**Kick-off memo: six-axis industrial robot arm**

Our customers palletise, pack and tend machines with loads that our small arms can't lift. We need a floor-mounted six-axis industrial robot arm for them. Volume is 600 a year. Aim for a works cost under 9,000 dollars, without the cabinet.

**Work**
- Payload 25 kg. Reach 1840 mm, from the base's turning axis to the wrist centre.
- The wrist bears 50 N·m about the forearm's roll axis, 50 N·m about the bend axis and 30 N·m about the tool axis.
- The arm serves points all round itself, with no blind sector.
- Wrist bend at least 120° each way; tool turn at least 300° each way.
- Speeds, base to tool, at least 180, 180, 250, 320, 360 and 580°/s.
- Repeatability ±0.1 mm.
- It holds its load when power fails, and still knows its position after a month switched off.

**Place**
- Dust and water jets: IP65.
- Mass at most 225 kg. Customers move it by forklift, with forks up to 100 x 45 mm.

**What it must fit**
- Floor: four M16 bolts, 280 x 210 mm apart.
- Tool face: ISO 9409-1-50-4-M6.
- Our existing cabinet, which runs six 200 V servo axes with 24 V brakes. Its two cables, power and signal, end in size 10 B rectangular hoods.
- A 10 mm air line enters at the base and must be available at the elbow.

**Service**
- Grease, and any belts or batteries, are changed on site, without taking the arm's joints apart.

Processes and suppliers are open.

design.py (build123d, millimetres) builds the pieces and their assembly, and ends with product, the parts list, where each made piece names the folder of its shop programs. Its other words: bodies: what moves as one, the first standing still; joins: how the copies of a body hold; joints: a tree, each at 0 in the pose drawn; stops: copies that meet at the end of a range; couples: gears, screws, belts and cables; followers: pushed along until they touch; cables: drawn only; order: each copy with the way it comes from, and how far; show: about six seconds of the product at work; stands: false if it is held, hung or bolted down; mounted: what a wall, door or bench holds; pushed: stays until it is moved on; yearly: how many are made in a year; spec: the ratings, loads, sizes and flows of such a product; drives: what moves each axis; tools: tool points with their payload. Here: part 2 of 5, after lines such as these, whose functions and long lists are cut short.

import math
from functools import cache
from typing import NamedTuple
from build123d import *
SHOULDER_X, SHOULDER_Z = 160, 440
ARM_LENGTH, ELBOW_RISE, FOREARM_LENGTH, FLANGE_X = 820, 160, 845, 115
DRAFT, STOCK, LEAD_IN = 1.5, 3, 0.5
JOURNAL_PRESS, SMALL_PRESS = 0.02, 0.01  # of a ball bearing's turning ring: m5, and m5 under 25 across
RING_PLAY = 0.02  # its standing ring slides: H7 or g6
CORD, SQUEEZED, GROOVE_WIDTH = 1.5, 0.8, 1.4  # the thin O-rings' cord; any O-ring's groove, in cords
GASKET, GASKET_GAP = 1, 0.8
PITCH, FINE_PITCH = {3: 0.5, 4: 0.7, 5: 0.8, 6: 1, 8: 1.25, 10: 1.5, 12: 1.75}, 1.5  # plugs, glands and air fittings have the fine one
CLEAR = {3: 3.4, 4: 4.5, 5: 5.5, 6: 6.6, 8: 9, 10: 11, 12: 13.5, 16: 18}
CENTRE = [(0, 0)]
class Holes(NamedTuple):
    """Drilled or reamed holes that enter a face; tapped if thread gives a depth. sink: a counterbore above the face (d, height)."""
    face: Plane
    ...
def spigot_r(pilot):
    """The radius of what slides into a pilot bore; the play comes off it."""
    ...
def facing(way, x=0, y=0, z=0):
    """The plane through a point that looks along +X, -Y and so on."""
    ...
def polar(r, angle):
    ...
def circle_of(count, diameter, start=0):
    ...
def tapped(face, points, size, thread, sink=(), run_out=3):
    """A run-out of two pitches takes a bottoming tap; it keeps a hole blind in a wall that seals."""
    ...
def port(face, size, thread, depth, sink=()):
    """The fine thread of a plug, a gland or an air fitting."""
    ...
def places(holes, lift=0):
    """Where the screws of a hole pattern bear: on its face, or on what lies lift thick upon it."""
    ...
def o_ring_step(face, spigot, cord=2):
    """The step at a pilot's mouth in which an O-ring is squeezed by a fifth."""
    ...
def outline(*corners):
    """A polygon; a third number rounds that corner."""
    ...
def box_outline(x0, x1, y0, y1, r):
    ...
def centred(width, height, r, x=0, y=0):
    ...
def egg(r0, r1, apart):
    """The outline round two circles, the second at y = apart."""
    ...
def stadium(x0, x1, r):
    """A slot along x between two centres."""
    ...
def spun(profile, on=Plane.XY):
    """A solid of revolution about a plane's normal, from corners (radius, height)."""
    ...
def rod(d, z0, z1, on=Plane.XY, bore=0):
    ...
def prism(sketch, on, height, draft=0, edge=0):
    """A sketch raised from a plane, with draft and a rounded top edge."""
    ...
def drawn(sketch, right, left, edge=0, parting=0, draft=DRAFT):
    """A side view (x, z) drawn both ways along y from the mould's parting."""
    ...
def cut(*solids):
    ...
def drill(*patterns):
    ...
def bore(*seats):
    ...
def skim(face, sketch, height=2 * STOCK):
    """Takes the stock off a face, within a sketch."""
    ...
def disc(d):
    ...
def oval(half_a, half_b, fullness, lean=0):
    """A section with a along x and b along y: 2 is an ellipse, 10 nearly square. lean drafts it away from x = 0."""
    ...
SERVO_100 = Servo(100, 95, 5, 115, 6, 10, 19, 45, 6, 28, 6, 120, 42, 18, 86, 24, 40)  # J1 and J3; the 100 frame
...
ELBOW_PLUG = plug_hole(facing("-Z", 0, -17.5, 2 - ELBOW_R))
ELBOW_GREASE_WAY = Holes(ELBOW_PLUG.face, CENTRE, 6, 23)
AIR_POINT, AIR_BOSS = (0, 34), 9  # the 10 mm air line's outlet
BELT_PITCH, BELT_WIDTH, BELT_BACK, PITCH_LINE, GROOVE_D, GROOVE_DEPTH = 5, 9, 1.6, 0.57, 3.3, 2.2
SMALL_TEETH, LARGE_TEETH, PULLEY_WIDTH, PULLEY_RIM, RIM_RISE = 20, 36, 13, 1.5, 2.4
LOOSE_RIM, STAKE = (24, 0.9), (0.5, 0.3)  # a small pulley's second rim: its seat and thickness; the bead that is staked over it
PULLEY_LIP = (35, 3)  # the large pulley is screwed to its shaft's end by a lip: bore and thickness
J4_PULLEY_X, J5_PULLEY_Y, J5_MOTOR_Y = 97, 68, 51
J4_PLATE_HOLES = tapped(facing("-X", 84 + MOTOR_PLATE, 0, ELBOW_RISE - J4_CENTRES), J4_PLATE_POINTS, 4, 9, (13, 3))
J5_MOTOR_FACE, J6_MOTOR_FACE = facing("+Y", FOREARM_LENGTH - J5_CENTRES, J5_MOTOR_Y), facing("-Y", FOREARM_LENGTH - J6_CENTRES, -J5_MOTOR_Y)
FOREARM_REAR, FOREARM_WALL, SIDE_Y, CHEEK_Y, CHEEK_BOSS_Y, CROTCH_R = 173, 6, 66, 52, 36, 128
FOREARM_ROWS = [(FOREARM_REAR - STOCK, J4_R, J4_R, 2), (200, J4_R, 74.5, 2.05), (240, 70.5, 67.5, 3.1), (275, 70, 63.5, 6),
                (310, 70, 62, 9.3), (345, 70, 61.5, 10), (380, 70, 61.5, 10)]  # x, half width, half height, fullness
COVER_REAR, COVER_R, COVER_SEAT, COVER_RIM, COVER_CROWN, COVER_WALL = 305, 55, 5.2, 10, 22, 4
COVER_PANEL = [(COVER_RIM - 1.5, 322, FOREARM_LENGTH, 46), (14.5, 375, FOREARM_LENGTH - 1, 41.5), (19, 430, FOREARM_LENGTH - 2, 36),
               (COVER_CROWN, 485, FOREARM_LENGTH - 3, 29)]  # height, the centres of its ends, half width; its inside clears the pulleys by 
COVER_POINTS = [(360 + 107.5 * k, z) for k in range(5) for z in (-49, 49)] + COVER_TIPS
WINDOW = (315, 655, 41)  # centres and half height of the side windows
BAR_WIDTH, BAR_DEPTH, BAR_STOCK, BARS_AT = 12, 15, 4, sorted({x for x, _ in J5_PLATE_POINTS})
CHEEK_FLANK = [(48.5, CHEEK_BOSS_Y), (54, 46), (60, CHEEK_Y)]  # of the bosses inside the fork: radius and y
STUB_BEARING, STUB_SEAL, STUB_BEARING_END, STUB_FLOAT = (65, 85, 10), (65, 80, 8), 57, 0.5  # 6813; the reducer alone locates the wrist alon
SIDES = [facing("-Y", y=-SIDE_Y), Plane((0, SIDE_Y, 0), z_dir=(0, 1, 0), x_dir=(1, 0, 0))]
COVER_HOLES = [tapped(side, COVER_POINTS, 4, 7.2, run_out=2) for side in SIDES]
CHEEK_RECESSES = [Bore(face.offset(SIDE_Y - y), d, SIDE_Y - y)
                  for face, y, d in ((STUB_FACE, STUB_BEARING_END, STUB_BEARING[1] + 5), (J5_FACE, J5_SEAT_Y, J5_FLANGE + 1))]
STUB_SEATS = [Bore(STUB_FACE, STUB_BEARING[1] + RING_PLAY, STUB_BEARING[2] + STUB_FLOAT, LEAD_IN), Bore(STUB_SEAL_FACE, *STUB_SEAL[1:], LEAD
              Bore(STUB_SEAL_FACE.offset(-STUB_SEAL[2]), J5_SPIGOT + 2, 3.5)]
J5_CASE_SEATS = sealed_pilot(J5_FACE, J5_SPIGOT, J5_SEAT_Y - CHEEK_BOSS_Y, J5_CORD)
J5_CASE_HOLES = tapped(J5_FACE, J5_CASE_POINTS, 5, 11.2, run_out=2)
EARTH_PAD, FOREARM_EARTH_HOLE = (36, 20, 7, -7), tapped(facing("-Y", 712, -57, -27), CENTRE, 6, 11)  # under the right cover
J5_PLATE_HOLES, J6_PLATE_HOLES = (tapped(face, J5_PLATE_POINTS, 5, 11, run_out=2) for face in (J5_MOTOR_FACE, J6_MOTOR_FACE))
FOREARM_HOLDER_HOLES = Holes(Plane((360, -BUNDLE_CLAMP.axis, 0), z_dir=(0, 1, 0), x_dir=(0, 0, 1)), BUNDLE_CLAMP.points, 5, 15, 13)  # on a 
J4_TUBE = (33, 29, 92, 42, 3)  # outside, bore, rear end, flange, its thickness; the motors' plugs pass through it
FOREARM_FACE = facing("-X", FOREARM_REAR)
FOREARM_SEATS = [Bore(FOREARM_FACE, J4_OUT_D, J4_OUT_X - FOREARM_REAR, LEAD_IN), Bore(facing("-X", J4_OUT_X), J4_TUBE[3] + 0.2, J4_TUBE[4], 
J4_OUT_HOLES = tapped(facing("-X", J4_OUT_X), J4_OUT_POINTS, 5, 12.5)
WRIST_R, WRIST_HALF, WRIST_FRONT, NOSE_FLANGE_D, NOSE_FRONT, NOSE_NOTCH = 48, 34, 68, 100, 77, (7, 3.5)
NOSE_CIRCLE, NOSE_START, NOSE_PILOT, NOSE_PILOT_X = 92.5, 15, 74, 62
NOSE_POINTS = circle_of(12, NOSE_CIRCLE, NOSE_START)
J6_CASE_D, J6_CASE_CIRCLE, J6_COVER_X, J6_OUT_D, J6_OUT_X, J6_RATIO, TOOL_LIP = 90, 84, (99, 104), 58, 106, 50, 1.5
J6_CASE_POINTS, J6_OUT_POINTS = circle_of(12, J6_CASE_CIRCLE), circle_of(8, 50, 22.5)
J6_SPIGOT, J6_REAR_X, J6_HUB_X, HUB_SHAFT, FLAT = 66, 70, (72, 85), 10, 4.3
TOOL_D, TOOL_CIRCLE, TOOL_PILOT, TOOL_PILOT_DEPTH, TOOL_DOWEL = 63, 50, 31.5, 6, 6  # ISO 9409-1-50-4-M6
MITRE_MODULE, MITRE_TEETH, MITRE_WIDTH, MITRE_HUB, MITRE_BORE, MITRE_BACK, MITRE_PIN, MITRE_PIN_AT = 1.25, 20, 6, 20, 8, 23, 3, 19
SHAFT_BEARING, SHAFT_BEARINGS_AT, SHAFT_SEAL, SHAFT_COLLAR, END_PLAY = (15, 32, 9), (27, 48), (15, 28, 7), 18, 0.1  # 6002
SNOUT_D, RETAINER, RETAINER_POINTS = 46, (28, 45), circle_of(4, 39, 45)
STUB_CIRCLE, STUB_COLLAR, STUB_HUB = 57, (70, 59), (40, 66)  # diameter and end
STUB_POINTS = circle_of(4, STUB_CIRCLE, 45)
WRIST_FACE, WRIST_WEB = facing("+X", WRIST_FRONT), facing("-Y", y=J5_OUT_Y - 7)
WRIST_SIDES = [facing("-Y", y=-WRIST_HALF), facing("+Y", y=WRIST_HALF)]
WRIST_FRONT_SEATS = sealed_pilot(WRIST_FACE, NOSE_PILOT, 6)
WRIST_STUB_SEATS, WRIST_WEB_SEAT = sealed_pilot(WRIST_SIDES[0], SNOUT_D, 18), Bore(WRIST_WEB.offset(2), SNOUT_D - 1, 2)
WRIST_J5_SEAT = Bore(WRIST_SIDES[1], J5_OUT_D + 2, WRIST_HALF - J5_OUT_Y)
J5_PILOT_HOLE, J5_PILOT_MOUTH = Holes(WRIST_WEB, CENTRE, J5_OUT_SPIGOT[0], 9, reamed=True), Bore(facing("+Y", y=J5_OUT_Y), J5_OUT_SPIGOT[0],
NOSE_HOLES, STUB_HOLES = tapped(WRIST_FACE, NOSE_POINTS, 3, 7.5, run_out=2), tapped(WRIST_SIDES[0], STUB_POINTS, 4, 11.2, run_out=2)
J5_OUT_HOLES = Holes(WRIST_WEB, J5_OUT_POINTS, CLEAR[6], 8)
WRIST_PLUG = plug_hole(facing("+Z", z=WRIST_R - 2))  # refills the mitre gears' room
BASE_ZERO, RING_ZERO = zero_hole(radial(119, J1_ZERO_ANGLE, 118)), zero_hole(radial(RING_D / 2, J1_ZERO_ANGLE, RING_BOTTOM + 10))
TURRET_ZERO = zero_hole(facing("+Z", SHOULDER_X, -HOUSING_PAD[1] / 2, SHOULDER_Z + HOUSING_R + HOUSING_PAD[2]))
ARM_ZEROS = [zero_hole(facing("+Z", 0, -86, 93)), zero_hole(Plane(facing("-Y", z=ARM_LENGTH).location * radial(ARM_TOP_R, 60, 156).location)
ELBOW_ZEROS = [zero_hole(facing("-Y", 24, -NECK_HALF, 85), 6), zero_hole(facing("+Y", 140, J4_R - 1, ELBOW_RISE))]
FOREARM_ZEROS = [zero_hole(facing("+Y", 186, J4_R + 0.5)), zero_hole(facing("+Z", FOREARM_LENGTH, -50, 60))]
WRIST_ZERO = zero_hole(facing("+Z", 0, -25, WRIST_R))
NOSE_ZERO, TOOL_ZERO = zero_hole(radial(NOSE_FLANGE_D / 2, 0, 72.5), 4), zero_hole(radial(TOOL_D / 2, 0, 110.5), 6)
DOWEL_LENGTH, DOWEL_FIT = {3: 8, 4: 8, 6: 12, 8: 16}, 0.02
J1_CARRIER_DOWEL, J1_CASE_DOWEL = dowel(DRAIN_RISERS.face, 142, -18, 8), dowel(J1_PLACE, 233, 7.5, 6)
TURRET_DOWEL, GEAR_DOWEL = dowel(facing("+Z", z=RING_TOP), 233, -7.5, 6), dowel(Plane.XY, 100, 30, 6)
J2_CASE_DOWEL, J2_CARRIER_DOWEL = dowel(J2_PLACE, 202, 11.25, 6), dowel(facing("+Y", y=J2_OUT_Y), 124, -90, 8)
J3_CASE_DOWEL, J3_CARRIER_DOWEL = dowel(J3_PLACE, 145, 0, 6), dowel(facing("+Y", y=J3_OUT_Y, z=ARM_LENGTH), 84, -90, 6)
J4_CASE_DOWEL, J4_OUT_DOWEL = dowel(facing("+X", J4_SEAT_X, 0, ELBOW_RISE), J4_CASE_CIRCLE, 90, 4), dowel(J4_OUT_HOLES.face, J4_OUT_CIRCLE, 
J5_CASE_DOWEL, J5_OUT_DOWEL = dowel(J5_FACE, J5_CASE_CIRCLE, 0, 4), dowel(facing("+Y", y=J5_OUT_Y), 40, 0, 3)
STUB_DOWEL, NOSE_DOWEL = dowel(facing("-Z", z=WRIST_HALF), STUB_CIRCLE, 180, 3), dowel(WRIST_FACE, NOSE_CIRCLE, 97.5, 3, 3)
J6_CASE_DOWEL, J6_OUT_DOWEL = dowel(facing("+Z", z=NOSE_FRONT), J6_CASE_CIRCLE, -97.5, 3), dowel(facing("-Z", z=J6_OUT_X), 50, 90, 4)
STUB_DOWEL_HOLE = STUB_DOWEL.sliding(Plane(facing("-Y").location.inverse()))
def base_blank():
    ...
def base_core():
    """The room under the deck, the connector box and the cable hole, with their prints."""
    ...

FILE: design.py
def make_base():
    with BuildPart() as part:
        add(base_blank())
        cut(base_core())
        skim(facing("-Z"), disc(500))
        skim(BASE_TOP_FACE, disc(250))
        skim(BOX_FACE, disc(220), 10)
        skim(facing("+Z", z=STOP_PAD_Z), centred(*STOP_PAD), STOP_LUG_TOP - STOP_PAD_Z)
        for holes in LOOP_HOLES:
            for x0, x1 in LOOP_PADS:
                cut(Solid.make_box(x1 - x0 + 2, 2 * STOCK,
                                   LOOP_PAD_TOP + 2).translate((x0 - 1, holes.face.origin.Y + STOCK * (holes.face.z_dir.Y - 1), -1)))
        skim(HATCH_FACE, centred(*HATCH_SEAT, 10))
        skim(HATCH_FACE.offset(-HATCH_WALL), centred(*HATCH_WINDOW, 10), HATCH_WALL + 1)
        bore(*BASE_SEATS, FLOOR_RECESS)
        cut(rod(CRANK_CIRCLE + DRAIN_GROOVE[0], CARRIER_Z - DRAIN_GROOVE[1], CARRIER_Z, bore=CRANK_CIRCLE - DRAIN_GROOVE[0]))
        drill(FLOOR_HOLES, FLOOR_COVER_HOLES, CARRIER_HOLES, *LOOP_HOLES, PLATE_HOLES, HATCH_HOLES, *BASE_PLUGS, *DRAINS, DRAIN_RISERS,
              AIR_INLET_HOLE, BASE_HOLDER_HOLES, EARTH_HOLE)
        drill(J1_CARRIER_DOWEL.tight, STOP_PIN_HOLE, BONDING_HOLE, BASE_ZERO)
    return part.part


def turret_side():
    """The shoulder housing and the web that sweeps up to it, seen from the side."""
    chin_x, chin_z = polar(HOUSING_R, -26)
    with BuildSketch() as side:
        add(outline(*CHIN, (SHOULDER_X + chin_x, SHOULDER_Z + chin_z), (SHOULDER_X, SHOULDER_Z), (76, 400), (84, 330, 60), (80, DECK_Z + 2, 12),
                    (20, DECK_Z + 2)))
        with Locations((SHOULDER_X, SHOULDER_Z)):
            Circle(HOUSING_R + 0.01)
    return side.face()


@cache
def turret_blank():
    sole, motor = RING_TOP - SPIGOT_HEIGHT - STOCK - 2, J1_MOTOR_FACE.origin
    with BuildPart() as drum:
        add(spun([(0, 180), (DRUM_R, 180), (DRUM_R, 228, 200), (DRUM_TOP_R - 1, DECK_Z + 10), (0, DECK_Z + 10)]))
        add(drawn(box_outline(-140, 140, sole, DECK_Z, 4), -130, 130, draft=1), mode=Mode.INTERSECT)
    with BuildPart() as finger_boss:
        add(prism(stadium(100, FINGER_X, FINGER_BOSS / 2), facing("+Z", z=sole), 100))
        add(drawn(box_outline(100, FINGER_X + FINGER_BOSS, sole + 3, 290, 3), -FINGER_BOSS, FINGER_BOSS), mode=Mode.INTERSECT)
    with BuildPart() as part:
        add(drawn(turret_side(), -130, HOUSING_LEFT))
        fillet(part.faces().sort_by(Axis.Y)[-1].edges().filter_by(lambda e: e.center().X > 90 or e.center().Z > 400), 4)
        add(prism(outline(*APRON, (290, HOUSING_RIGHT + 1), (290, 60), (14, 60)), facing("+Z", z=200), 400), mode=Mode.INTERSECT)
        cut(prism(outline((0, DECK_Z + 1), *CRADLE, (300, 350), (300, 580), (0, 580)), facing("-Y", y=HOUSING_RIGHT + 2), 100, -DRAFT))
        with BuildSketch(facing("-Y", y=J2_SEAT_Y - STOCK)) as open_side:
            add(box_outline(0, 300, CRADLE_TOP, 580, 0))
            with Locations((SHOULDER_X, SHOULDER_Z)):
                Circle(HOUSING_R - 1)
        extrude(open_side.sketch, 20, taper=-DRAFT, mode=Mode.SUBTRACT)
        long, wide, high = HOUSING_PAD
        add(prism(centred(long, 16, 2, SHOULDER_X, SHOULDER_Z + HOUSING_R + high - 8), facing("-Y"), wide, DRAFT, 1))
        add(drum.part)
        add(drawn(outline(*STRUT), -15, 13, 3))
        add(prism(outline((-motor.X - 68, DECK_Z + 1, 5), (-motor.X - 44, RING_TOP + 2, 14), (-motor.X + 44, RING_TOP + 2, 14),
                          (-motor.X + 68, DECK_Z + 1, 5)),
                  facing("+Y"), motor.Y + 56, 1, 3))
        add(spun([(0, DECK_Z - 6), (FRAME_D / 2 + 1.5, DECK_Z - 6), (FRAME_D / 2, BUSH_Z), (0, BUSH_Z)]))
        x0, x1, top, end = J2_LUG
        add(prism(box_outline(x0, x1, 270, top, 4), facing("-Y", y=-40), -40 - end, DRAFT, 2))
        add(finger_boss.part)
        add(drawn(box_outline(FINGER_X, FINGER_X + 28, 207, 221, 3), -10, 10, 2))
    return part.solid()


@cache
def turret_cores():
    """The J1 gear chamber, whose print forms the cable frame's seat, the J2 bore and a pocket in the web."""
    hole, cored, floor = TUBE_D / 2 - STOCK, PINION_POCKET.d / 2 - STOCK, STOCK - PINION_POCKET.depth
    with BuildPart() as chamber:
        add(spun([(0, 155), (CHAMBER_R, 160), (CHAMBER_R, CHAMBER_TOP, 8), (52, CHAMBER_TOP, 5), (52, GEAR_BEARING_Z - 2), (hole + 6, GEAR_BEARING_Z - 2),
                  (hole + 6, CHAMBER_TOP), (hole, CHAMBER_TOP + 3), (hole, BUSH_Z), (FRAME_D / 2, BUSH_Z), (FRAME_D / 2 - 1, BUSH_TOP),
                  (hole, 320), (0, 322)]))
        add(spun([(0, -63), (17, -63), (18, floor), (cored, floor), (cored, -12), (0, -12)], J1_MOTOR_FACE))
        cut(rod(18, -21, 0, Plane(min(places(J1_MOTOR_HOLES), key=lambda place: place.position.length))))
    shoulder = spun([(0, 55), (100, 55), (101.5, STOCK), (88, STOCK), (88, -30, 4), (52, -30), (52, -MOTOR_BACK - STOCK),
                     (85, -MOTOR_BACK - STOCK), (84, -105), (0, -105)], J2_PLACE)
    pocket = prism(outline((-98, 270, 8), (-150, 268, 12), (-186, 310, 5), (-100, 314, 8)), facing("+Y", y=-26), 105, DRAFT)
    return [chamber.solid(), shoulder, pocket]


def make_turret():
    with BuildPart() as part:
        add(turret_blank())
        cut(*turret_cores())
        skim(TURRET_FOOT.offset(SPIGOT_HEIGHT), disc(400))
        spigot = spigot_r(RING_BORE)
        cut(spun([(spigot, 0), (200, 0), (200, 6), (spigot - LEAD_IN, 6), (spigot - LEAD_IN, SPIGOT_HEIGHT), (spigot, SPIGOT_HEIGHT - LEAD_IN)],
                 TURRET_FOOT))
        skim(TURRET_BOSS, disc(108))
        skim(J1_MOTOR_FACE, J1_MOTOR_PAD, 8)
        (x1, y), (x0, _) = HOLDER_PAD
        skim(TURRET_HOLDER_HOLES.face, stadium(x0, x1, 25).translate((0, y)), 4)
        for seats in (TURRET_J2_SEATS, TURRET_J2_MOTOR_SEATS):
            skim(seats[0].face, disc(seats[0].d))
        bore(*TURRET_J1_SEATS, TURRET_TUBE_HOLE, *TURRET_J2_SEATS, *TURRET_J2_MOTOR_SEATS, *TURRET_J1_MOTOR_SEATS, FINGER_SOCKET)
        drill(TURRET_RING_HOLES, J2_CASE_HOLES, J2_MOTOR_HOLES, J1_MOTOR_HOLES, *TURRET_PLUGS, TURRET_HOLDER_HOLES, TURRET_EARTH_HOLE)
        drill(FRAME_HOLES, FINGER_SCREW_HOLE, TURRET_DOWEL.sliding(), J2_CASE_DOWEL.tight, TURRET_ZERO)
    return part.part


def arm_side(wall=0):
    """Two hub circles joined by one hollow arc on each flank."""
    low, high, flank = ARM_R - wall, ARM_TOP_R - wall, ARM_FLANK + wall
    z = ((flank + low) ** 2 - (flank + high) ** 2 + ARM_LENGTH ** 2) / (2 * ARM_LENGTH)
    centre, top = Vector(math.sqrt((flank + low) ** 2 - z ** 2), z), Vector(0, ARM_LENGTH)
    a, b = centre.normalized() * low, top + (centre - top).normalized() * high
    with BuildSketch() as side:
        with BuildLine():
            ThreePointArc((-a.X, a.Y), (0, -low), a)
            ThreePointArc((-b.X, b.Y), (0, ARM_LENGTH + high), b)
            for way in (-1, 1):
                ThreePointArc((way * a.X, a.Y), (way * (centre.X - flank), z), (way * b.X, b.Y))
        make_face()
    face = side.face()
    return face if face.normal_at().Z > 0 else -face


def arm_body(wall=0):
    """The side view, cut to the bowed front view."""
    with BuildSketch() as front:
        add(outline(*[(y - wall, *rest) for y, *rest in ARM_INSIDE], (-230, 900), (-230, -120)))
        with Locations((ARM_CROWN + ARM_CROWN_R, ARM_CROWN_Z)):
            Circle(ARM_CROWN_R - wall, mode=Mode.INTERSECT)
    with BuildPart() as part:
        add(drawn(arm_side(wall), -215, -85, parting=ARM_PARTING, draft=2))
        add(prism(front.face(), facing("+X", -120), 240), mode=Mode.INTERSECT)
        for way, radius in ((-1, 4), (1, 5 if wall else 8)):
            rims = [e for f in part.faces() if way * f.normal_at().Y > 0.9 for e in f.edges()]
            fillet([e for e in rims if rims.count(e) == 1], radius)
    return part.solid()


def arm_flute():
    with BuildPart() as part:
        add(prism(arm_side(FLUTE_INSET), facing("-Y", y=ARM_CROWN + 7), 8, -60))
        add(prism(box_outline(-90, 90, ARM_CROWN_Z - 195, ARM_CROWN_Z + 195, 0), facing("-Y", y=ARM_CROWN + 9), 12), mode=Mode.INTERSECT)
        cut(rod(2 * FLUTE_R, -100, 100, facing("+X", 0, ARM_CROWN + FLUTE_DEPTH + FLUTE_R, ARM_CROWN_Z)))
    return part.solid()


@cache
def arm_blank():
    with BuildPart() as part:
        add(arm_body())
        cut(arm_flute())
        add(spun([(0, -62), (95, -62), (92, STOCK), (0, STOCK)], ARM_HUBS[0]))
        add(spun([(0, -20), (64, -20), (63, STOCK), (0, STOCK)], ARM_HUBS[1]))
        for seat in ARM_SEATS:
            cut(spun([(0, -seat.depth - 7), (17, -seat.depth - 7, 3), (20, STOCK), (0, STOCK)], seat.face))
        for face in ARM_PADS:
            add(prism(box_outline(-PAD[0] / 2, PAD[0] / 2, -PAD[1] / 2, PAD[1] / 2, 4), face.offset(-20), 20 + face.origin.Y - PAD_CAST_Y, 3))
        for holes, foot in zip(BUFFER_HOLES, LUG_FEET):
            centre = holes.face.offset((holes.face.origin.Y - foot) * math.tan(math.radians(DRAFT)) - 11.1).origin
            lug = Plane((centre.X, foot, centre.Z), z_dir=(0, 1, 0), x_dir=holes.face.z_dir)
            add(prism(centred(22, 28, 3), lug, LUG_END - foot, DRAFT, 2))
        for (corners, end), foot in zip(EAR_ROOTS, LUG_FEET[2:]):
            add(prism(outline(*[(-x, z) for x, z in corners]), facing("+Y", y=foot), end - foot - 1, DRAFT, 2))
    return part.solid()


@cache
def arm_core():
    """The two open recesses with their ribs and bosses, and the conduit's way between them."""
    low, high = facing("-Y", y=SHOULDER_FLOOR), facing("-Y", y=ELBOW_FLOOR, z=ARM_LENGTH)
    with BuildPart() as part:
        add(arm_body(ARM_WALL))
        add(prism(box_outline(-110, 110, 72, ARM_LENGTH - 58, 1), facing("-Y", y=-90), 130), mode=Mode.INTERSECT)
        with BuildPart(mode=Mode.PRIVATE) as dish:
            add(spun([(0, 0), (79, 0, 6), (90, 34), (0, 34)], low))
            add(prism(egg(95, 45, 110), low.offset(33), 90, 1))
        add(dish.part)
        add(prism(egg(64, 23, 70).rotate(Axis.Z, 180), high, 115, 1))
        cut(spun([(0, -2), (34, -2), (33, 11, 3), (19, 11, 2), (18, 23, 2), (0, 23)], low))
        cut(spun([(0, -2), (17, -2), (16, 11, 2), (0, 11)], high))
        for angle in (30, 150, 270):
            rib = Plane(low.origin, x_dir=(polar(1, angle)[0], 0, polar(1, angle)[1]), z_dir=(-polar(1, angle)[1], 0, polar(1, angle)[0]))
            side = math.copysign(1, -rib.y_dir.Y)
            cut(prism(outline((10, -2 * side), (104, -2 * side), (104, 54 * side), (88, 50 * side), (50, 21 * side, 40), (10, 19 * side)),
                      rib.offset(-4.5), 9))
        cut(prism(outline((-70, -108), (-70, -176), (-19, -176), (-19, HOLDER_Y + 1, 8), (19, HOLDER_Y + 1, 8), (19, -176), (70, -176), (70, -108)),
                  facing("+Z", z=ARM_LENGTH - 25), 6))
        for holes in (*HOLDER_HOLES, ARM_EARTH_HOLE):
            for place in places(holes):
                cut(spun([(0, 2), (8, 2), (9.5, -52), (0, -52)], Plane(place)))
    return part.solid()


def make_upper_arm():
    with BuildPart() as part:
        add(arm_blank())
        cut(arm_core())
        skim(ARM_HUBS[0], disc(190))
        skim(ARM_HUBS[1], disc(132))
        for face in ARM_PADS:
            skim(face, disc(80), 8)
        bore(*ARM_SEATS)
        drill(ARM_J2_HOLES, ARM_J3_HOLES, *PAD_HOLES, *HOLDER_HOLES, ARM_EARTH_HOLE, *ARM_PLUGS, *ARM_GREASE_WAYS, *BUFFER_HOLES,
              J2_CARRIER_DOWEL.tight, J3_CARRIER_DOWEL.tight, *ARM_ZEROS)
    return part.part


def hatch_point(along, out):
    """A point of the elbow's side view: along its sloping hatch, and out from it."""
    point = ELBOW_HATCH.from_local_coords((0, along, out))
    return point.X, point.Z

@cache
def elbow_blank():
    axis = facing("+X", z=ELBOW_RISE)
    with BuildPart() as part:
        add(drawn(outline(*NECK_FRONT, (160, 175), (-80, 175), (-80, 20), (0, 0)), -NECK_HALF, NECK_HALF))
        fillet(part.edges().filter_by(lambda e: abs(e.center().Y) > NECK_HALF - 1 and 78 < e.center().X < 159 and 22 < e.center().Z < 110), 12)
        cut(spun([(0, 0), (ELBOW_R - 3, 0), (ELBOW_R, 20), (0, 20)], J3_PLACE.offset(STOCK)))
        add(spun([(0, -60), (HOOD_R - 6, -60), (HOOD_R, 40, 400), (HOOD_R, BARREL_X - 4, 4), (BARREL_R, BARREL_X + 2, 4), (J4_R, J4_SWELL_X, 30),
                  (J4_R, 190), (0, 190)], axis))
        add(drawn(outline((-70, -10), (ELBOW_FRONT + STOCK + 1, -10), (ELBOW_FRONT + STOCK + 1, 260), hatch_point(125, STOCK + 1),
                          hatch_point(-100, STOCK + 1)), -80, 80, draft=1), mode=Mode.INTERSECT)
        add(spun([(0, J3_SEAT_Y - STOCK), (ELBOW_R - 1.2, J3_SEAT_Y - STOCK), (ELBOW_R, 0), (ELBOW_R - 1, ELBOW_LEFT + 0.5, 3),
                  (0, ELBOW_LEFT + 0.5)], facing("+Y")))
        for z in FIN_Z:
            add(prism(box_outline(FIN_X, BARREL_X + 8, z - 4, z + 4, 3), facing("-Y", y=-50),
                      10 + math.sqrt(BARREL_R ** 2 - (z - ELBOW_RISE) ** 2) - 61, 4, 1.5))
        add(prism(box_outline(REAR_FIN_X, GLAND_X - 10, FIN_Z[1] - 4, FIN_Z[1] + 4, 3), facing("-Y", y=-50), 15, 4, 1.5))
        for x in PAD_X:
            add(drawn(box_outline(x - 9, x + 9, 205, TOP_PAD_Z + 2.5, 2), -36, 36, 1.5))
        for hole in (GLAND_HOLE, J3_GLAND_HOLE):
            add(spun([(0, -16), (24, -16), (23, 2), (0, 2)], hole.face))
        add(prism(outline(*[(*polar(*corner), 4) for corner in J3_LUG]), facing("-Y", y=J3_LUG_Y[0]), J3_LUG_Y[0] - J3_LUG_Y[1], DRAFT, 2))
        for x0, x1, z0, z1 in ((34, 76, 88, 124), (-22, 4, 92, 120)):
            cut(prism(box_outline(x0, x1, z0, z1, 4), facing("-Y", y=2 - NECK_HALF), 3, -20))
    return part.solid()


@cache
def elbow_cores():
    """The J4 motor's room with its hatch and the J4 bore, and the J3 bore."""
    axis, plate = facing("+X", z=ELBOW_RISE), J4_PLATE_HOLES.face.origin
    half, low, high = LID_WINDOW
    with BuildPart() as room:
        side = outline(hatch_point(low + 2, -12), (-30, ELBOW_ROOM_FLOOR), (92, ELBOW_ROOM_FLOOR, 6), (J4_WALL_X, 90, 6), (J4_WALL_X, 170),
                       hatch_point(24, -12))
        add(prism(side, facing("-Y", y=ELBOW_ROOM_HALF), 2 * ELBOW_ROOM_HALF))
        with BuildPart(mode=Mode.PRIVATE) as hood:
            add(spun([(0, -60), (HOOD_R - 13, -60), (HOOD_R - 7, 40), (HOOD_R - 7, J4_WALL_X, 5), (0, J4_WALL_X)], axis))
            split(bisect_by=ELBOW_HATCH.offset(-12), keep=Keep.BOTTOM)
        add(hood.part)
        cut(prism(outline((-60, 60), (-41.5, 60), (-41.5, 87, 3), (-60, 100)), facing("+X", -70), 135))
        add(prism(lid_outline(half, low, high), ELBOW_HATCH.offset(-13), 19))
        add(prism(box_outline(-half + 0.5, half - 0.5, ELBOW_ROOM_FLOOR + 0.5, 100, 5), facing("+X", -62), 50))
        add(drawn(outline(hatch_point(low - 3, 5), hatch_point(high + 3, 5), hatch_point(high + 3, 35), hatch_point(low - 3, 35)), -half - 2, half + 2))
        room_r, case_r, hole_r = (seat.d / 2 - STOCK for seat in ELBOW_J4_SEATS)
        add(spun([(0, J4_WALL_X - 1), (hole_r, J4_WALL_X - 1), (hole_r, J4_SEAT_X + STOCK), (case_r, J4_SEAT_X + STOCK), (case_r, J4_ROOM_X + STOCK),
                  (room_r, J4_ROOM_X + STOCK), (room_r, 205), (0, 208)], axis))
        for y0, y1 in ((-52, -29), (29, 52)):
            cut(prism(box_outline(y0, y1, plate.Z - 19, plate.Z + 19, 4), facing("+X", plate.X + 1.5), J4_WALL_X - plate.X + 2))
        cut(*[rod(10, -3, 2, Plane(place)) for place in places(J4_PLATE_HOLES)])
    joint = spun([(0, 35), (60, 35), (61, 0), (61, -24), (57, -31, 3), (45, -31), (45, -MOTOR_BACK - STOCK), (66.5, -MOTOR_BACK - STOCK),
                  (65.5, -115), (0, -115)], J3_PLACE)
    return [room.solid(), joint]


def lid_outline(half, low, high):
    return outline((-half, low, 12), (half, low, 12), (half, high, half - 1), (-half, high, half - 1))


def make_elbow_housing():
    with BuildPart() as part:
        add(elbow_blank())
        cut(*elbow_cores())
        skim(J3_PLACE, disc(2 * ELBOW_R + 1), 14)
        skim(ELBOW_J3_MOTOR_SEATS[0].face, disc(ELBOW_J3_MOTOR_SEATS[0].d), 20)
        skim(J4_FACE, disc(2 * J4_R + 6))
        skim(ELBOW_HATCH, LID_FLAT)
        for hole in (GLAND_HOLE, J3_GLAND_HOLE):
            skim(hole.face, disc(50))
        skim(TOP_PAD_HOLES.face, box_outline(30, 120, -45, 45, 10))
        bore(*ELBOW_J3_SEATS, *ELBOW_J3_MOTOR_SEATS, *ELBOW_J4_SEATS)
        drill(J3_CASE_HOLES, J3_MOTOR_HOLES, J4_CASE_HOLES, J4_PLATE_HOLES, LID_HOLES, GLAND_HOLE, J3_GLAND_HOLE, TOP_PAD_HOLES, ELBOW_PLUG,
              ELBOW_GREASE_WAY, ELBOW_EARTH_HOLE)
        drill(J3_CASE_DOWEL.tight, J4_CASE_DOWEL.tight, *ELBOW_ZEROS)
    return part.part


def forearm_body(wall, end):
    """Round at J4 and nearly square along the covers, as far as x = end."""
    with BuildPart() as part:
        loft([facing("+X", x) * Face(oval(a - wall, b - wall, n, DRAFT)) for x, a, b, n in FOREARM_ROWS])
        extrude(part.faces().sort_by(Axis.X)[-1], end - FOREARM_ROWS[-1][0], dir=(1, 0, 0))
    return part.solid()


@cache
def forearm_blank():
    with BuildPart() as part:
        add(forearm_body(0, FOREARM_LENGTH))
        end = part.faces().sort_by(Axis.X)[-1]
        revolve(end.split(Plane.XY, Keep.TOP), Axis((FOREARM_LENGTH, 0, 0), (0, 1, 0)), 180)
        for way in (-1, 1):
            cut(prism(outline((160, 0), (FOREARM_REAR - STOCK + 0.2, 0), (FOREARM_REAR - STOCK + 1.6, way * 80), (160, way * 80)),
                      facing("+Z", z=-80), 160))
    return part.solid()


@cache
def forearm_cores():
    """The hollow with its side windows and the bars under the motor plates and the cable clamp, and the fork's gap."""
    x0, x1, half = WINDOW
    clamp = FOREARM_HOLDER_HOLES.face.origin
    with BuildPart() as hollow:
        add(forearm_body(FOREARM_WALL, 720))
        add(prism(box_outline(J4_OUT_X + 19, FOREARM_LENGTH - CROTCH_R - 12, -SIDE_Y + 12, SIDE_Y - 12, 10), facing("+Z", z=-80), 160),
            mode=Mode.INTERSECT)
        add(drawn(stadium(x0, x1, half + 1.5), -100, 100))
        add(spun([(0, 138), (15, 140), (15, 202), (0, 202)], facing("+X")))
        for side in (-1, 1):
            add(prism(stadium(x1 - 20, FOREARM_LENGTH, half - 2), facing("-Y", y=side * 78 + 19), 38))
        for motor in (J5_MOTOR_FACE, J6_MOTOR_FACE):
            for x in BARS_AT:
                section = centred(BAR_WIDTH, BAR_DEPTH + BAR_STOCK, 2, motor.origin.X + x, motor.offset((BAR_STOCK - BAR_DEPTH) / 2).origin.Y)
                cut(prism(section, facing("+Z", z=-60), 120))
        cut(prism(centred(14, 10, 2, clamp.X, clamp.Y - 5), facing("+Z", z=-60), 120))
    profile = [(0, 59), (33, 59), (33, CHEEK_BOSS_Y), *CHEEK_FLANK, (92, CHEEK_Y - 0.5, 40), (CROTCH_R - 1, 45, 16)]
    gap = spun([*profile, (CROTCH_R + 1, 0), *[(r, -y, *rest) for r, y, *rest in reversed(profile)]], facing("+Y", FOREARM_LENGTH))
    return [hollow.solid(), gap]


def make_forearm():
    with BuildPart() as part:
        add(forearm_blank())
        cut(*forearm_cores())
        skim(FOREARM_FACE, disc(160))
        for side in SIDES:
            skim(side, stadium(COVER_REAR, FOREARM_LENGTH + 10, COVER_R + 2))
        for motor in (J5_MOTOR_FACE, J6_MOTOR_FACE):
            skim(motor, box_outline(-66, 66, -35, 35, 7), BAR_STOCK + 1)
        skim(FOREARM_EARTH_HOLE.face, centred(*EARTH_PAD), 3)
        bore(*FOREARM_SEATS, *CHEEK_RECESSES, *STUB_SEATS, *J5_CASE_SEATS)
        drill(J4_OUT_HOLES, *COVER_HOLES, J5_CASE_HOLES, J5_PLATE_HOLES, J6_PLATE_HOLES, FOREARM_EARTH_HOLE, FOREARM_HOLDER_HOLES)
        drill(J4_OUT_DOWEL.tight, J5_CASE_DOWEL.tight, *FOREARM_ZEROS)
    return part.part


def crowned(wall):
    """The side cover's form: a low slab, and a raised panel that fades out toward the elbow."""
    with BuildPart() as part:
        add(prism(stadium(COVER_REAR, FOREARM_LENGTH, COVER_R - 3 * wall), facing("+Z", z=-2 - wall), COVER_RIM + 2, 3, 7 - wall))
        loft([Pos(0, 0, z - wall) * stadium(x0 + wall, x1, r - 1.5 * wall) for z, x0, x1, r in COVER_PANEL])
    return part.solid()


def cover_core():
    with BuildPart() as part:
        add(crowned(COVER_WALL))
        extrude(part.faces().sort_by(Axis.Z)[0], 14, taper=3)
    return part.solid()


COVER_SCREW_HOLES = Holes(facing("+Z", z=COVER_SEAT), COVER_POINTS, CLEAR[4], COVER_SEAT + 1, sink=(8, 8))


def make_side_cover():
    with BuildPart() as part:
        add(crowned(0))
        cut(cover_core())
        split(bisect_by=Plane.XY)
        drill(COVER_SCREW_HOLES)
    return part.part


@cache
def lid_blank():
    half, low, high = LID_WINDOW
    with BuildPart() as part:
        add(prism(lid_outline(LID_HALF, LID_LOW, LID_HIGH), facing("+Z", z=-2), 9, 3, 2))
        add(prism(lid_outline(half + 4, low - 4, high + 4), facing("+Z", z=6), LID_HEIGHT - 6, 20, 5))
    return part.solid()


def lid_core():
    half, low, high = LID_WINDOW
    with BuildPart() as part:
        add(prism(lid_outline(half + 1.5, low - 1.5, high + 1.5), facing("+Z", z=-2), LID_HEIGHT - LID_WALL + 2, 18, 3))
        extrude(part.faces().sort_by(Axis.Z)[0], 14, taper=3)
        cut(spun([(0, -AIR_BOSS), (12, -AIR_BOSS), (13.5, 0), (0, 0)], facing("+Z", *AIR_POINT, LID_HEIGHT)))
    return part.solid()


LID_SCREW_HOLES = Holes(facing("+Z", z=LID_SEAT), LID_POINTS, CLEAR[4], LID_SEAT + 1, sink=(8, 10))
AIR_HOLE = port(facing("+Z", *AIR_POINT, LID_HEIGHT), AIR_SIZE, AIR_BOSS + 3, AIR_BOSS + 5)


def make_elbow_cover():
    with BuildPart() as part:
        add(lid_blank())
        cut(lid_core())
        split(bisect_by=Plane.XY)
        drill(LID_SCREW_HOLES, AIR_HOLE)
    return part.part


@cache
def wrist_blank():
    side = WRIST_HALF + 2
    with BuildPart() as part:
        add(spun([(0, -side), (WRIST_R - 1.2, -side, 5), (WRIST_R, 0), (WRIST_R - 1.2, side, 5), (0, side)], facing("+Y")))
        add(spun([(0, 5), (41, 5), (43.5, 47, 20), (49.5, 56, 6), (NOSE_FLANGE_D / 2, WRIST_FRONT + 4), (0, WRIST_FRONT + 4)], facing("+X")))
        add(drawn(box_outline(-60, WRIST_FRONT + STOCK, -60, 60, 0), -60, 60), mode=Mode.INTERSECT)
        for way in ("-Y", "+Y"):
            cut(spun([(0, side), *[(r + 3, y) for r, y in CHEEK_FLANK], (0, CHEEK_Y)], facing(way)))
    return part.solid()


@cache
def wrist_core():
    """The room for the mitre gears and the nose's snout."""
    neck, snout, floor = SNOUT_D / 2 - 2.5, SNOUT_D / 2 + 1.5, WRIST_WEB_SEAT.face.origin.Y
    with BuildPart() as part:
        add(spun([(0, -65), (neck - 1, -65), (neck, -WRIST_HALF - 2), (neck, -16), (38, -16, 8), (38, floor, 8), (0, floor)], facing("+Y")))
        add(spun([(0, 10), (snout, 10), (snout, 32), (29, 42), (29, 52), (NOSE_PILOT / 2 - STOCK, 58), (NOSE_PILOT / 2 - STOCK, 100), (0, 102)],
                 facing("+X")))
    return part.solid()


def make_wrist_body():
    with BuildPart() as part:
        add(wrist_blank())
        cut(wrist_core())
        skim(WRIST_FACE, disc(110))
        for side in WRIST_SIDES:
            skim(side, disc(2 * WRIST_R + 6), 3)
        bore(*WRIST_FRONT_SEATS, *WRIST_STUB_SEATS, WRIST_WEB_SEAT, WRIST_J5_SEAT, J5_PILOT_MOUTH)
        drill(NOSE_HOLES, STUB_HOLES, J5_PILOT_HOLE, J5_OUT_HOLES, J5_OUT_DOWEL.tight, STUB_DOWEL_HOLE, NOSE_DOWEL.tight, WRIST_PLUG, WRIST_ZERO)
    return part.part


# ---------------------------------------------------------------- turned pieces, each about its own z
def eased(*profile):
    """A turned profile; a third number chamfers that corner."""
    out = []
    for k, (r, z, *size) in enumerate(profile):
        for other in (profile[k - 1], profile[(k + 1) % len(profile)]) if size else ():
            share = size[0] / math.dist(other[:2], (r, z))
            out.append((r + (other[0] - r) * share, z + (other[1] - z) * share))
        out += [] if size else [(r, z)]
    return out


def keyway(servo):
    """A hub's keyway, DIN 6885, on +x."""
    return box_outline(0, servo.keyway_top, -servo.key / 2, servo.key / 2, 0)


def flank(teeth, module):
    """An involute tooth of 20 degrees, from root to tip: radius and half its angle."""
    pitch_r = module * teeth / 2
    base, tip, root = pitch_r * math.cos(math.radians(20)), pitch_r + module, pitch_r - 1.25 * module
    involute = lambda r: math.sqrt(max(r * r / base ** 2 - 1, 0)) - math.acos(min(base / r, 1))
    return [(r, math.degrees((math.pi * module / 2 - BACKLASH) / (2 * pitch_r) + involute(pitch_r) - involute(r)))
            for r in (root + (tip - root) * k / 5 for k in range(6))]


def gear_outline(teeth, tooth=None):
    """The first tooth lies on +x."""
    tooth, edges = tooth or flank(teeth, MODULE), []
    (root, root_half), (tip, _) = tooth[0], tooth[-1]
    for k in range(teeth):
        at = 360 * k / teeth
        rising, falling = [polar(r, at - half) for r, half in tooth], [polar(r, at + half) for r, half in reversed(tooth)]
        edges += [Edge.make_spline(rising), Edge.make_three_point_arc(rising[-1], polar(tip, at), falling[0]), Edge.make_spline(falling),
                  Edge.make_three_point_arc(falling[-1], polar(root, at + 180 / teeth), polar(root, at + 360 / teeth - root_half))]
    return Face(Wire(edges))


RING_STEP_R, RING_STEP = RING_STEPS[0].d / 2, RING_STEPS[0].depth
RING_PROFILE = eased(
    (RING_BORE / 2, RING_BOTTOM + RING_STEP, LEAD_IN), (RING_STEP_R, RING_BOTTOM + RING_STEP), (RING_STEP_R, RING_BOTTOM), (RING_D / 2, RING_BOTTOM, 0.3),
    (RING_D / 2, RING_TOP, 0.5), (RING_STEP_R, RING_TOP), (RING_STEP_R, RING_TOP - RING_STEP), (RING_BORE / 2, RING_TOP - RING_STEP, LEAD_IN))


def make_j1_ring():
    with BuildPart() as part:
        add(spun(RING_PROFILE))
        drill(RING_HOLES, J1_CASE_DOWEL.tight, TURRET_DOWEL.tight, RING_ZERO)
    return part.part


GEAR_JOURNAL, GEAR_SEAT = GEAR_BEARING_Z - GEAR_Z, GEAR_BEARING[0] + JOURNAL_PRESS
GEAR_PROFILE = eased(
    (GEAR_PILOT / 2, 0, LEAD_IN), (MODULE * (GEAR_TEETH / 2 + 1), 0), (MODULE * (GEAR_TEETH / 2 + 1), GEAR_WIDTH), (35, GEAR_WIDTH), (35, GEAR_JOURNAL),
    (GEAR_SEAT / 2, GEAR_JOURNAL), (GEAR_SEAT / 2, GEAR_JOURNAL + GEAR_BEARING[2], LEAD_IN), (GEAR_BORE / 2, GEAR_JOURNAL + GEAR_BEARING[2], LEAD_IN),
    (GEAR_BORE / 2, GEAR_PILOT_DEPTH), (GEAR_PILOT / 2, GEAR_PILOT_DEPTH))
GEAR_HOLES = Holes(facing("+Z", z=GEAR_WIDTH - 7), GEAR_POINTS, CLEAR[6], GEAR_WIDTH - 6, sink=(11, 7))


def make_centre_gear():
    with BuildPart() as part:
        add(spun([(r + 1 if r > 60 else r, z) for r, z in GEAR_PROFILE]))
        add(prism(gear_outline(GEAR_TEETH), facing("+Z", z=-1), 40), mode=Mode.INTERSECT)
        drill(GEAR_HOLES, GEAR_DOWEL.sliding())
    return part.part


PINION_PROFILE = eased(
    (SERVO_100.shaft / 2, 0, LEAD_IN), (MODULE * (PINION_TEETH / 2 + 1), 0), (MODULE * (PINION_TEETH / 2 + 1), PINION_WIDTH),
    (PINION_HUB / 2, PINION_WIDTH), (PINION_HUB / 2, PINION_LENGTH, 1), (SERVO_100.shaft / 2, PINION_LENGTH, LEAD_IN))


def make_j1_pinion():
    with BuildPart() as part:
        add(spun([(r + 1 if r > 20 else r, z) for r, z in PINION_PROFILE]))
        add(prism(gear_outline(PINION_TEETH), facing("+Z", z=-1), 50), mode=Mode.INTERSECT)
        cut(prism(keyway(SERVO_100), Plane.XY, PINION_LENGTH))
    return part.part


WASHER_PROFILE = eased((CLEAR[6] / 2, 0), (13, 0, 0.5), (13, 4, 0.5), (CLEAR[6] / 2, 4))


def make_pinion_washer():
    with BuildPart() as part:
        add(spun(WASHER_PROFILE))
    return part.part


TUBE_Z = CARRIER_Z - TUBE_FLANGE_HEIGHT
TUBE_FOOT_GAP = 0.2  # the carrier seats on the base alone, and the O-ring holds the flange up against it
J1_TUBE_PROFILE = eased(
    (TUBE_BORE / 2, TUBE_FOOT_GAP, 1), (TUBE_O_RING / 2, TUBE_FOOT_GAP), (TUBE_O_RING / 2, 2 * SQUEEZED), (TUBE_FLANGE / 2, 2 * SQUEEZED, 0.3),
    (TUBE_FLANGE / 2, TUBE_FLANGE_HEIGHT), (TUBE_D / 2, TUBE_FLANGE_HEIGHT), (TUBE_D / 2, TUBE_TOP - TUBE_Z, 1), (TUBE_BORE / 2, TUBE_TOP - TUBE_Z, 1))


def make_j1_guard_tube():
    with BuildPart() as part:
        add(spun(J1_TUBE_PROFILE))
    return part.part


J4_TUBE_LENGTH = J4_OUT_X + J4_TUBE[4] - J4_TUBE[2]
J4_TUBE_PROFILE = eased(
    (J4_TUBE[1] / 2, 0, 1), (J4_TUBE[3] / 2, 0, LEAD_IN), (J4_TUBE[3] / 2, J4_TUBE[4]), (J4_TUBE[0] / 2, J4_TUBE[4]),
    (J4_TUBE[0] / 2, J4_TUBE_LENGTH, LEAD_IN), (J4_TUBE[1] / 2, J4_TUBE_LENGTH, 0.8))


def make_j4_guard_tube():
    with BuildPart() as part:
        add(spun(J4_TUBE_PROFILE))
    return part.part


FINGER_SIZE = FINGER_D - 2 * DOWEL_FIT
FINGER_PROFILE = eased((0, -FINGER_SHANK), (FINGER_SIZE / 2, -FINGER_SHANK, 1), (FINGER_SIZE / 2, FINGER_LENGTH, 1), (0, FINGER_LENGTH))


def make_stop_finger():
    neck, width, height = FINGER_GROOVE
    with BuildPart() as part:
        add(spun(FINGER_PROFILE))
        cut(rod(FINGER_D, -height - width / 2, -height + width / 2, bore=neck))
    return part.part


DOG_ENDS = (STOP_PAD_Z + 0.3 - STOP_PIN_Z, DOG_TOP - STOP_PIN_Z)  # from its pin; the pad under it keeps it upright
DOG_PIN_HOLE = Holes(facing("-Y", y=-DOG[1] / 2), CENTRE, DOG_HOLE, DOG[1] + 1)


def make_stop_dog():
    with BuildPart() as part:
        add(prism(centred(*DOG, 0), facing("+Z", z=DOG_ENDS[0]), DOG_ENDS[1] - DOG_ENDS[0]))
        drill(DOG_PIN_HOLE)
    return part.part


def pulley_r(teeth):
    return teeth * BELT_PITCH / (2 * math.pi) - PITCH_LINE


def pulley_profile(teeth, bore_d, *end):
    """The rim that is turned on, the toothed face, and the corners of the other end."""
    r = pulley_r(teeth)
    return eased((bore_d / 2, 0, LEAD_IN), (r + RIM_RISE, 0), (r + RIM_RISE, PULLEY_RIM), (r, PULLEY_RIM), *end)


def groove_centre(teeth):
    return pulley_r(teeth) - GROOVE_DEPTH + GROOVE_D / 2


def pulley(teeth, profile):
    """Round grooves for a belt of 5 mm pitch."""
    with BuildPart() as part:
        add(spun(profile))
        with BuildSketch(facing("+Z", z=PULLEY_RIM)) as grooves:
            with PolarLocations(groove_centre(teeth) + 2, teeth):
                SlotCenterToCenter(4, GROOVE_D)
        extrude(grooves.sketch, PULLEY_WIDTH, mode=Mode.SUBTRACT)
    return part.part


RIM_SEAT_R, RIM_SEAT_Z = LOOSE_RIM[0] / 2, PULLEY_WIDTH - PULLEY_RIM


def small_pulley_profile(*bead):
    return pulley_profile(SMALL_TEETH, SERVO_60.shaft, (pulley_r(SMALL_TEETH), RIM_SEAT_Z), (RIM_SEAT_R, RIM_SEAT_Z), *bead,
                          (SERVO_60.shaft / 2, PULLEY_WIDTH, LEAD_IN))


SMALL_PULLEY_BLANK = small_pulley_profile((RIM_SEAT_R, PULLEY_WIDTH))
LARGE_PULLEY_PROFILE = pulley_profile(LARGE_TEETH, J4_INPUT_D, (pulley_r(LARGE_TEETH), PULLEY_WIDTH, 0.3), (PULLEY_LIP[0] / 2, PULLEY_WIDTH),
                                      (PULLEY_LIP[0] / 2, PULLEY_WIDTH - PULLEY_LIP[1]), (J4_INPUT_D / 2, PULLEY_WIDTH - PULLEY_LIP[1]))
PULLEY_WALL = pulley_r(SMALL_TEETH) - SERVO_60.shaft / 2
SET_SCREW_HOLE = Holes(radial(pulley_r(SMALL_TEETH), 180, PULLEY_WIDTH / 2), CENTRE, 4, PULLEY_WALL + 5, PULLEY_WALL + 2.5)
PULLEY_SCREW_HOLES = Holes(facing("+Z", z=PULLEY_WIDTH), J4_INPUT_POINTS, CLEAR[3], PULLEY_LIP[1] + 1)


def keyed_pulley(profile):
    with BuildPart() as part:
        add(pulley(SMALL_TEETH, profile))
        drill(SET_SCREW_HOLE)
        cut(prism(keyway(SERVO_60), Plane.XY, PULLEY_WIDTH))
    return part.part


def make_small_pulley():
    """The edge of its step is staked over the second rim."""
    (spread, high), low = STAKE, RIM_SEAT_Z + LOOSE_RIM[1]
    return keyed_pulley(small_pulley_profile((RIM_SEAT_R, low), (RIM_SEAT_R + spread, low), (RIM_SEAT_R + spread, low + high),
                                             (RIM_SEAT_R - spread, low + high), (RIM_SEAT_R - spread, PULLEY_WIDTH)))


def make_large_pulley():
    with BuildPart() as part:
        add(pulley(LARGE_TEETH, LARGE_PULLEY_PROFILE))
        drill(PULLEY_SCREW_HOLES)
    return part.part


# The wrist's turned pieces have their z along their axis, from the wrist centre outward.
SNOUT_END, SHAFT_JOURNAL, STUB_JOURNAL = SHAFT_BEARINGS_AT[0], SHAFT_BEARING[0] + SMALL_PRESS, STUB_BEARING[0] + JOURNAL_PRESS
SHAFT_SEAT_END = SHAFT_BEARINGS_AT[1] + SHAFT_BEARING[2] + END_PLAY
SHAFT_SEAL_END = SHAFT_SEAT_END + 0.4 + SHAFT_SEAL[2]
RETAINER_HOLES = tapped(facing("-Z", z=SNOUT_END), RETAINER_POINTS, 3, 8)

def snout(end):
    """The bore for a shaft's seal and bearings, from its far end inward, and the tip of the snout round it."""
    seal, seat = SHAFT_SEAL[1] / 2, (SHAFT_BEARING[1] + RING_PLAY) / 2
    return [(SHAFT_COLLAR / 2, end), (SHAFT_COLLAR / 2, SHAFT_SEAL_END), (seal, SHAFT_SEAL_END), (seal, SHAFT_SEAT_END, 0.3), (seat, SHAFT_SEAT_END),
            (seat, SNOUT_END, LEAD_IN), (spigot_r(SNOUT_D), SNOUT_END, LEAD_IN)]


STUB_PROFILE = eased(
    *snout(STUB_HUB[1]), (spigot_r(SNOUT_D), WRIST_HALF), (STUB_JOURNAL / 2, WRIST_HALF, 1), (STUB_JOURNAL / 2, STUB_BEARING_END),
    (STUB_COLLAR[0] / 2, STUB_BEARING_END), (STUB_COLLAR[0] / 2, STUB_COLLAR[1], 0.3), (STUB_HUB[0] / 2, STUB_COLLAR[1]), (STUB_HUB[0] / 2, STUB_HUB[1], 1))
STUB_SCREW_HOLES = Holes(facing("+Z", z=STUB_COLLAR[1]), STUB_POINTS, CLEAR[4], STUB_COLLAR[1] - WRIST_HALF + 1)


def make_j5_stub():
    with BuildPart() as part:
        add(spun(STUB_PROFILE))
        drill(STUB_SCREW_HOLES, RETAINER_HOLES, STUB_DOWEL.tight)
    return part.part


NOSE_STEP = o_ring_step(facing("+Z", z=NOSE_FRONT), J6_SPIGOT, CORD)
NOSE_PROFILE = eased(
    *snout(J6_REAR_X - 0.5), (spigot_r(SNOUT_D), NOSE_PILOT_X), (spigot_r(NOSE_PILOT), NOSE_PILOT_X, LEAD_IN), (spigot_r(NOSE_PILOT), WRIST_FRONT),
    (NOSE_FLANGE_D / 2, WRIST_FRONT, 0.3), (NOSE_FLANGE_D / 2, NOSE_FRONT, 0.5), (NOSE_STEP.d / 2, NOSE_FRONT),
    (NOSE_STEP.d / 2, NOSE_FRONT - NOSE_STEP.depth), (J6_SPIGOT / 2, NOSE_FRONT - NOSE_STEP.depth, LEAD_IN), (J6_SPIGOT / 2, J6_REAR_X - 0.5))
NOSE_SCREW_HOLES = Holes(facing("+Z", z=NOSE_FRONT - NOSE_NOTCH[1]), NOSE_POINTS, CLEAR[3], NOSE_FRONT - NOSE_NOTCH[1] - WRIST_FRONT + 1)
J6_CASE_HOLES = Holes(facing("+Z", z=NOSE_FRONT), J6_CASE_POINTS, 3, NOSE_FRONT - WRIST_FRONT + 2, NOSE_FRONT - WRIST_FRONT + 1)
NOSE_DOWEL_HOLE = NOSE_DOWEL.sliding(facing("+X"))


def make_wrist_nose():
    with BuildPart() as part:
        add(spun(NOSE_PROFILE))
        with BuildSketch(NOSE_SCREW_HOLES.face) as notches:
            with PolarLocations(NOSE_CIRCLE / 2 + 4, len(NOSE_POINTS), NOSE_START):
                SlotCenterToCenter(8, NOSE_NOTCH[0])
        extrude(notches.sketch, NOSE_NOTCH[1], mode=Mode.SUBTRACT)
        drill(NOSE_SCREW_HOLES, J6_CASE_HOLES, RETAINER_HOLES, NOSE_DOWEL_HOLE, J6_CASE_DOWEL.tight, NOSE_ZERO)
    return part.part


SHAFT_TIP, COLLAR_ENDS = MITRE_BACK - 12, (SHAFT_BEARINGS_AT[0] + SHAFT_BEARING[2], SHAFT_BEARINGS_AT[1])
MITRE_PIN_HOLE = Holes(facing("+Y", 0, MITRE_BORE / 2, MITRE_PIN_AT), CENTRE, MITRE_PIN - DOWEL_FIT, MITRE_BORE + 2, reamed=True)
SEAL_TRACK, TRACK_LEAD = SHAFT_SEAL[0] - 0.05, 2  # h11, so that the bearing slides over it; the length of the 15 degree taper that opens the lip


def shaft_profile(d, shoulder, tip):
    """A mitre gear's seat, two journals with a collar between them, the seal's track with its taper, and an outer end of diameter d."""
    gear, journal, collar, end = (MITRE_BORE - 0.02) / 2, SHAFT_JOURNAL / 2, SHAFT_COLLAR / 2, (d - 0.02) / 2
    track, eased_to = SEAL_TRACK / 2, SEAL_TRACK / 2 - TRACK_LEAD * math.tan(math.radians(15))
    taper = [(track, shoulder - TRACK_LEAD), *([(eased_to, shoulder)] if eased_to > end else []), (end, shoulder)]
    return eased((0, SHAFT_TIP), (gear, SHAFT_TIP, LEAD_IN), (gear, MITRE_BACK), (journal, MITRE_BACK, LEAD_IN), (journal, COLLAR_ENDS[0]),
                 (collar, COLLAR_ENDS[0]), (collar, COLLAR_ENDS[1]), (journal, COLLAR_ENDS[1]), (journal, SHAFT_SEAT_END), (track, SHAFT_SEAT_END + LEAD_IN),
                 *taper, (end, tip, LEAD_IN), (0, tip))


SHORT_KEY = SERVO_60._replace(key_length=10, shaft_length=J5_PULLEY_Y + PULLEY_WIDTH)
INPUT_SHAFT_PROFILE = shaft_profile(SERVO_60.shaft, J5_PULLEY_Y, SHORT_KEY.shaft_length)
CROSS_SHAFT_PROFILE = shaft_profile(HUB_SHAFT, *J6_HUB_X)
SHAFT_END_HOLE = tapped(facing("+Z", z=J6_HUB_X[1]), CENTRE, 4, 9)


def make_j6_input_shaft():
    with BuildPart() as part:
        add(spun(INPUT_SHAFT_PROFILE))
        cut(key_shape(SHORT_KEY, SHORT_KEY.shaft_length))
        drill(MITRE_PIN_HOLE)
    return part.part


def make_j6_cross_shaft():
    with BuildPart() as part:
        add(spun(CROSS_SHAFT_PROFILE))
        skim(facing("+X", FLAT), box_outline(-6, 6, J6_HUB_X[0] + 1, J6_HUB_X[1], 0))
        drill(SHAFT_END_HOLE, MITRE_PIN_HOLE)
    return part.part


TOOL_PROFILE = eased(
    (0, J6_OUT_X), (J6_OUT_D / 2, J6_OUT_X), (J6_OUT_D / 2, J6_OUT_X - TOOL_LIP, 0.3), (TOOL_D / 2, J6_OUT_X - TOOL_LIP, 0.3),
    (TOOL_D / 2, FLANGE_X, LEAD_IN), (TOOL_PILOT / 2, FLANGE_X, LEAD_IN), (TOOL_PILOT / 2, FLANGE_X - TOOL_PILOT_DEPTH), (0, FLANGE_X - TOOL_PILOT_DEPTH))
TOOL_FACE = facing("+Z", z=FLANGE_X)
TOOL_HOLES = Holes(TOOL_FACE, circle_of(4, TOOL_CIRCLE, 45), 6, 14, 12)
TOOL_DOWEL_HOLE = Holes(TOOL_FACE, [(0, TOOL_CIRCLE / 2)], TOOL_DOWEL, 11, reamed=True)
TOOL_SCREW_HOLES = Holes(TOOL_FACE.offset(-4.5), J6_OUT_POINTS, CLEAR[4], 6, sink=(7.5, 4.5))


def make_tool_flange():
    with BuildPart() as part:
        add(spun(TOOL_PROFILE))
        drill(TOOL_HOLES, TOOL_DOWEL_HOLE, TOOL_SCREW_HOLES, J6_OUT_DOWEL.tight, TOOL_ZERO)
    return part.part


# ---------------------------------------------------------------- pieces of plate and sheet
def flat(shape, *openings, holes=()):
    """An outline less its openings and its round holes (points, diameter)."""
    with BuildSketch() as sketch:
        add(shape)
        for opening in openings:
            add(opening, mode=Mode.SUBTRACT)
        for points, d in holes:
            with Locations(*points):
                Circle(d / 2, mode=Mode.SUBTRACT)
    return sketch.face()


def plate(sketch, thick, *patterns):
    with BuildPart() as part:
        extrude(sketch, thick, dir=(0, 0, 1))
        drill(*patterns)
    return part.part


def through_tapped(points, size, thick):
    return Holes(facing("+Z", z=thick), points, size, thick + 3 * PITCH[size], thick + 2 * PITCH[size])


LOOP_HEIGHT, LOOP_REACH, LOOP_OUTER = LOOP_Z[1] - LOOP_Z[0], LOOP_TIP - LOOP_PAD_Y, LOOP_BEND + LOOP_PLATE
LOOP_FOOT_EDGE = [(LOOP_FOOT, 0, 3), (LOOP_FOOT, LOOP_KNEE, 10), (LOOP_FOOT_TOP, LOOP_HEIGHT, 4)]
LOOP_POINTS = [(LOOP_HOLE, z - LOOP_Z[0]) for z in LOOP_HOLE_Z]
LOOP_OPENING = (LOOP_WINDOW[0] - LOOP_PAD_Y + 3, LOOP_WINDOW[1] - LOOP_PAD_Y, LOOP_WINDOW[2] - LOOP_Z[0], LOOP_WINDOW[3] - LOOP_Z[0], 7)
LOOP_TIP_R = 18


def fork_loop(hand):
    """The foot lies on y = 0 and points toward +x (hand 1) or -x; the loop stands out toward -y."""
    with BuildPart() as part:
        add(prism(flat(outline((LOOP_OUTER, 0), *LOOP_FOOT_EDGE, (LOOP_OUTER, LOOP_HEIGHT)), holes=[(LOOP_POINTS, CLEAR[10])]), facing("-Y"), LOOP_PLATE))
        revolve(facing("+X", LOOP_OUTER) * box_outline(-LOOP_PLATE, 0, 0, LOOP_HEIGHT, 0), Axis((LOOP_OUTER, -LOOP_OUTER, 0), (0, 0, 1)), 90)
        ear = outline((LOOP_OUTER, 0), (LOOP_REACH, 0, LOOP_TIP_R), (LOOP_REACH, LOOP_HEIGHT, LOOP_TIP_R), (LOOP_OUTER, LOOP_HEIGHT))
        add(prism(flat(ear, box_outline(*LOOP_OPENING)), facing("-X", LOOP_PLATE), LOOP_PLATE))
        if hand < 0:
            mirror(about=Plane.YZ, mode=Mode.REPLACE)
    return part.part


def make_fork_loop_a():
    return fork_loop(1)


def make_fork_loop_b():
    return fork_loop(-1)


SOCKET_HOLES = through_tapped([(side * SOCKET_Y + x, y) for side in (-1, 1) for x, y in SOCKET_POINTS], 4, SOCKET_PLATE)


def connector_plate_flat():
    return flat(centred(2 * PLATE_HALF + 2, 2 * PLATE_HALF - 2, 5), *[centred(*SOCKET_CUTOUT, 2, side * SOCKET_Y) for side in (-1, 1)],
                holes=[(PLATE_POINTS, CLEAR[5])])


def make_connector_plate():
    return plate(connector_plate_flat(), SOCKET_PLATE, SOCKET_HOLES)


def connector_gasket_flat():
    return flat(centred(2 * PLATE_HALF + 2, 2 * PLATE_HALF - 2, 5), centred(*BOX_WINDOW), holes=[(PLATE_POINTS, CLEAR[5])])


def make_connector_gasket():
    return plate(connector_gasket_flat(), GASKET)
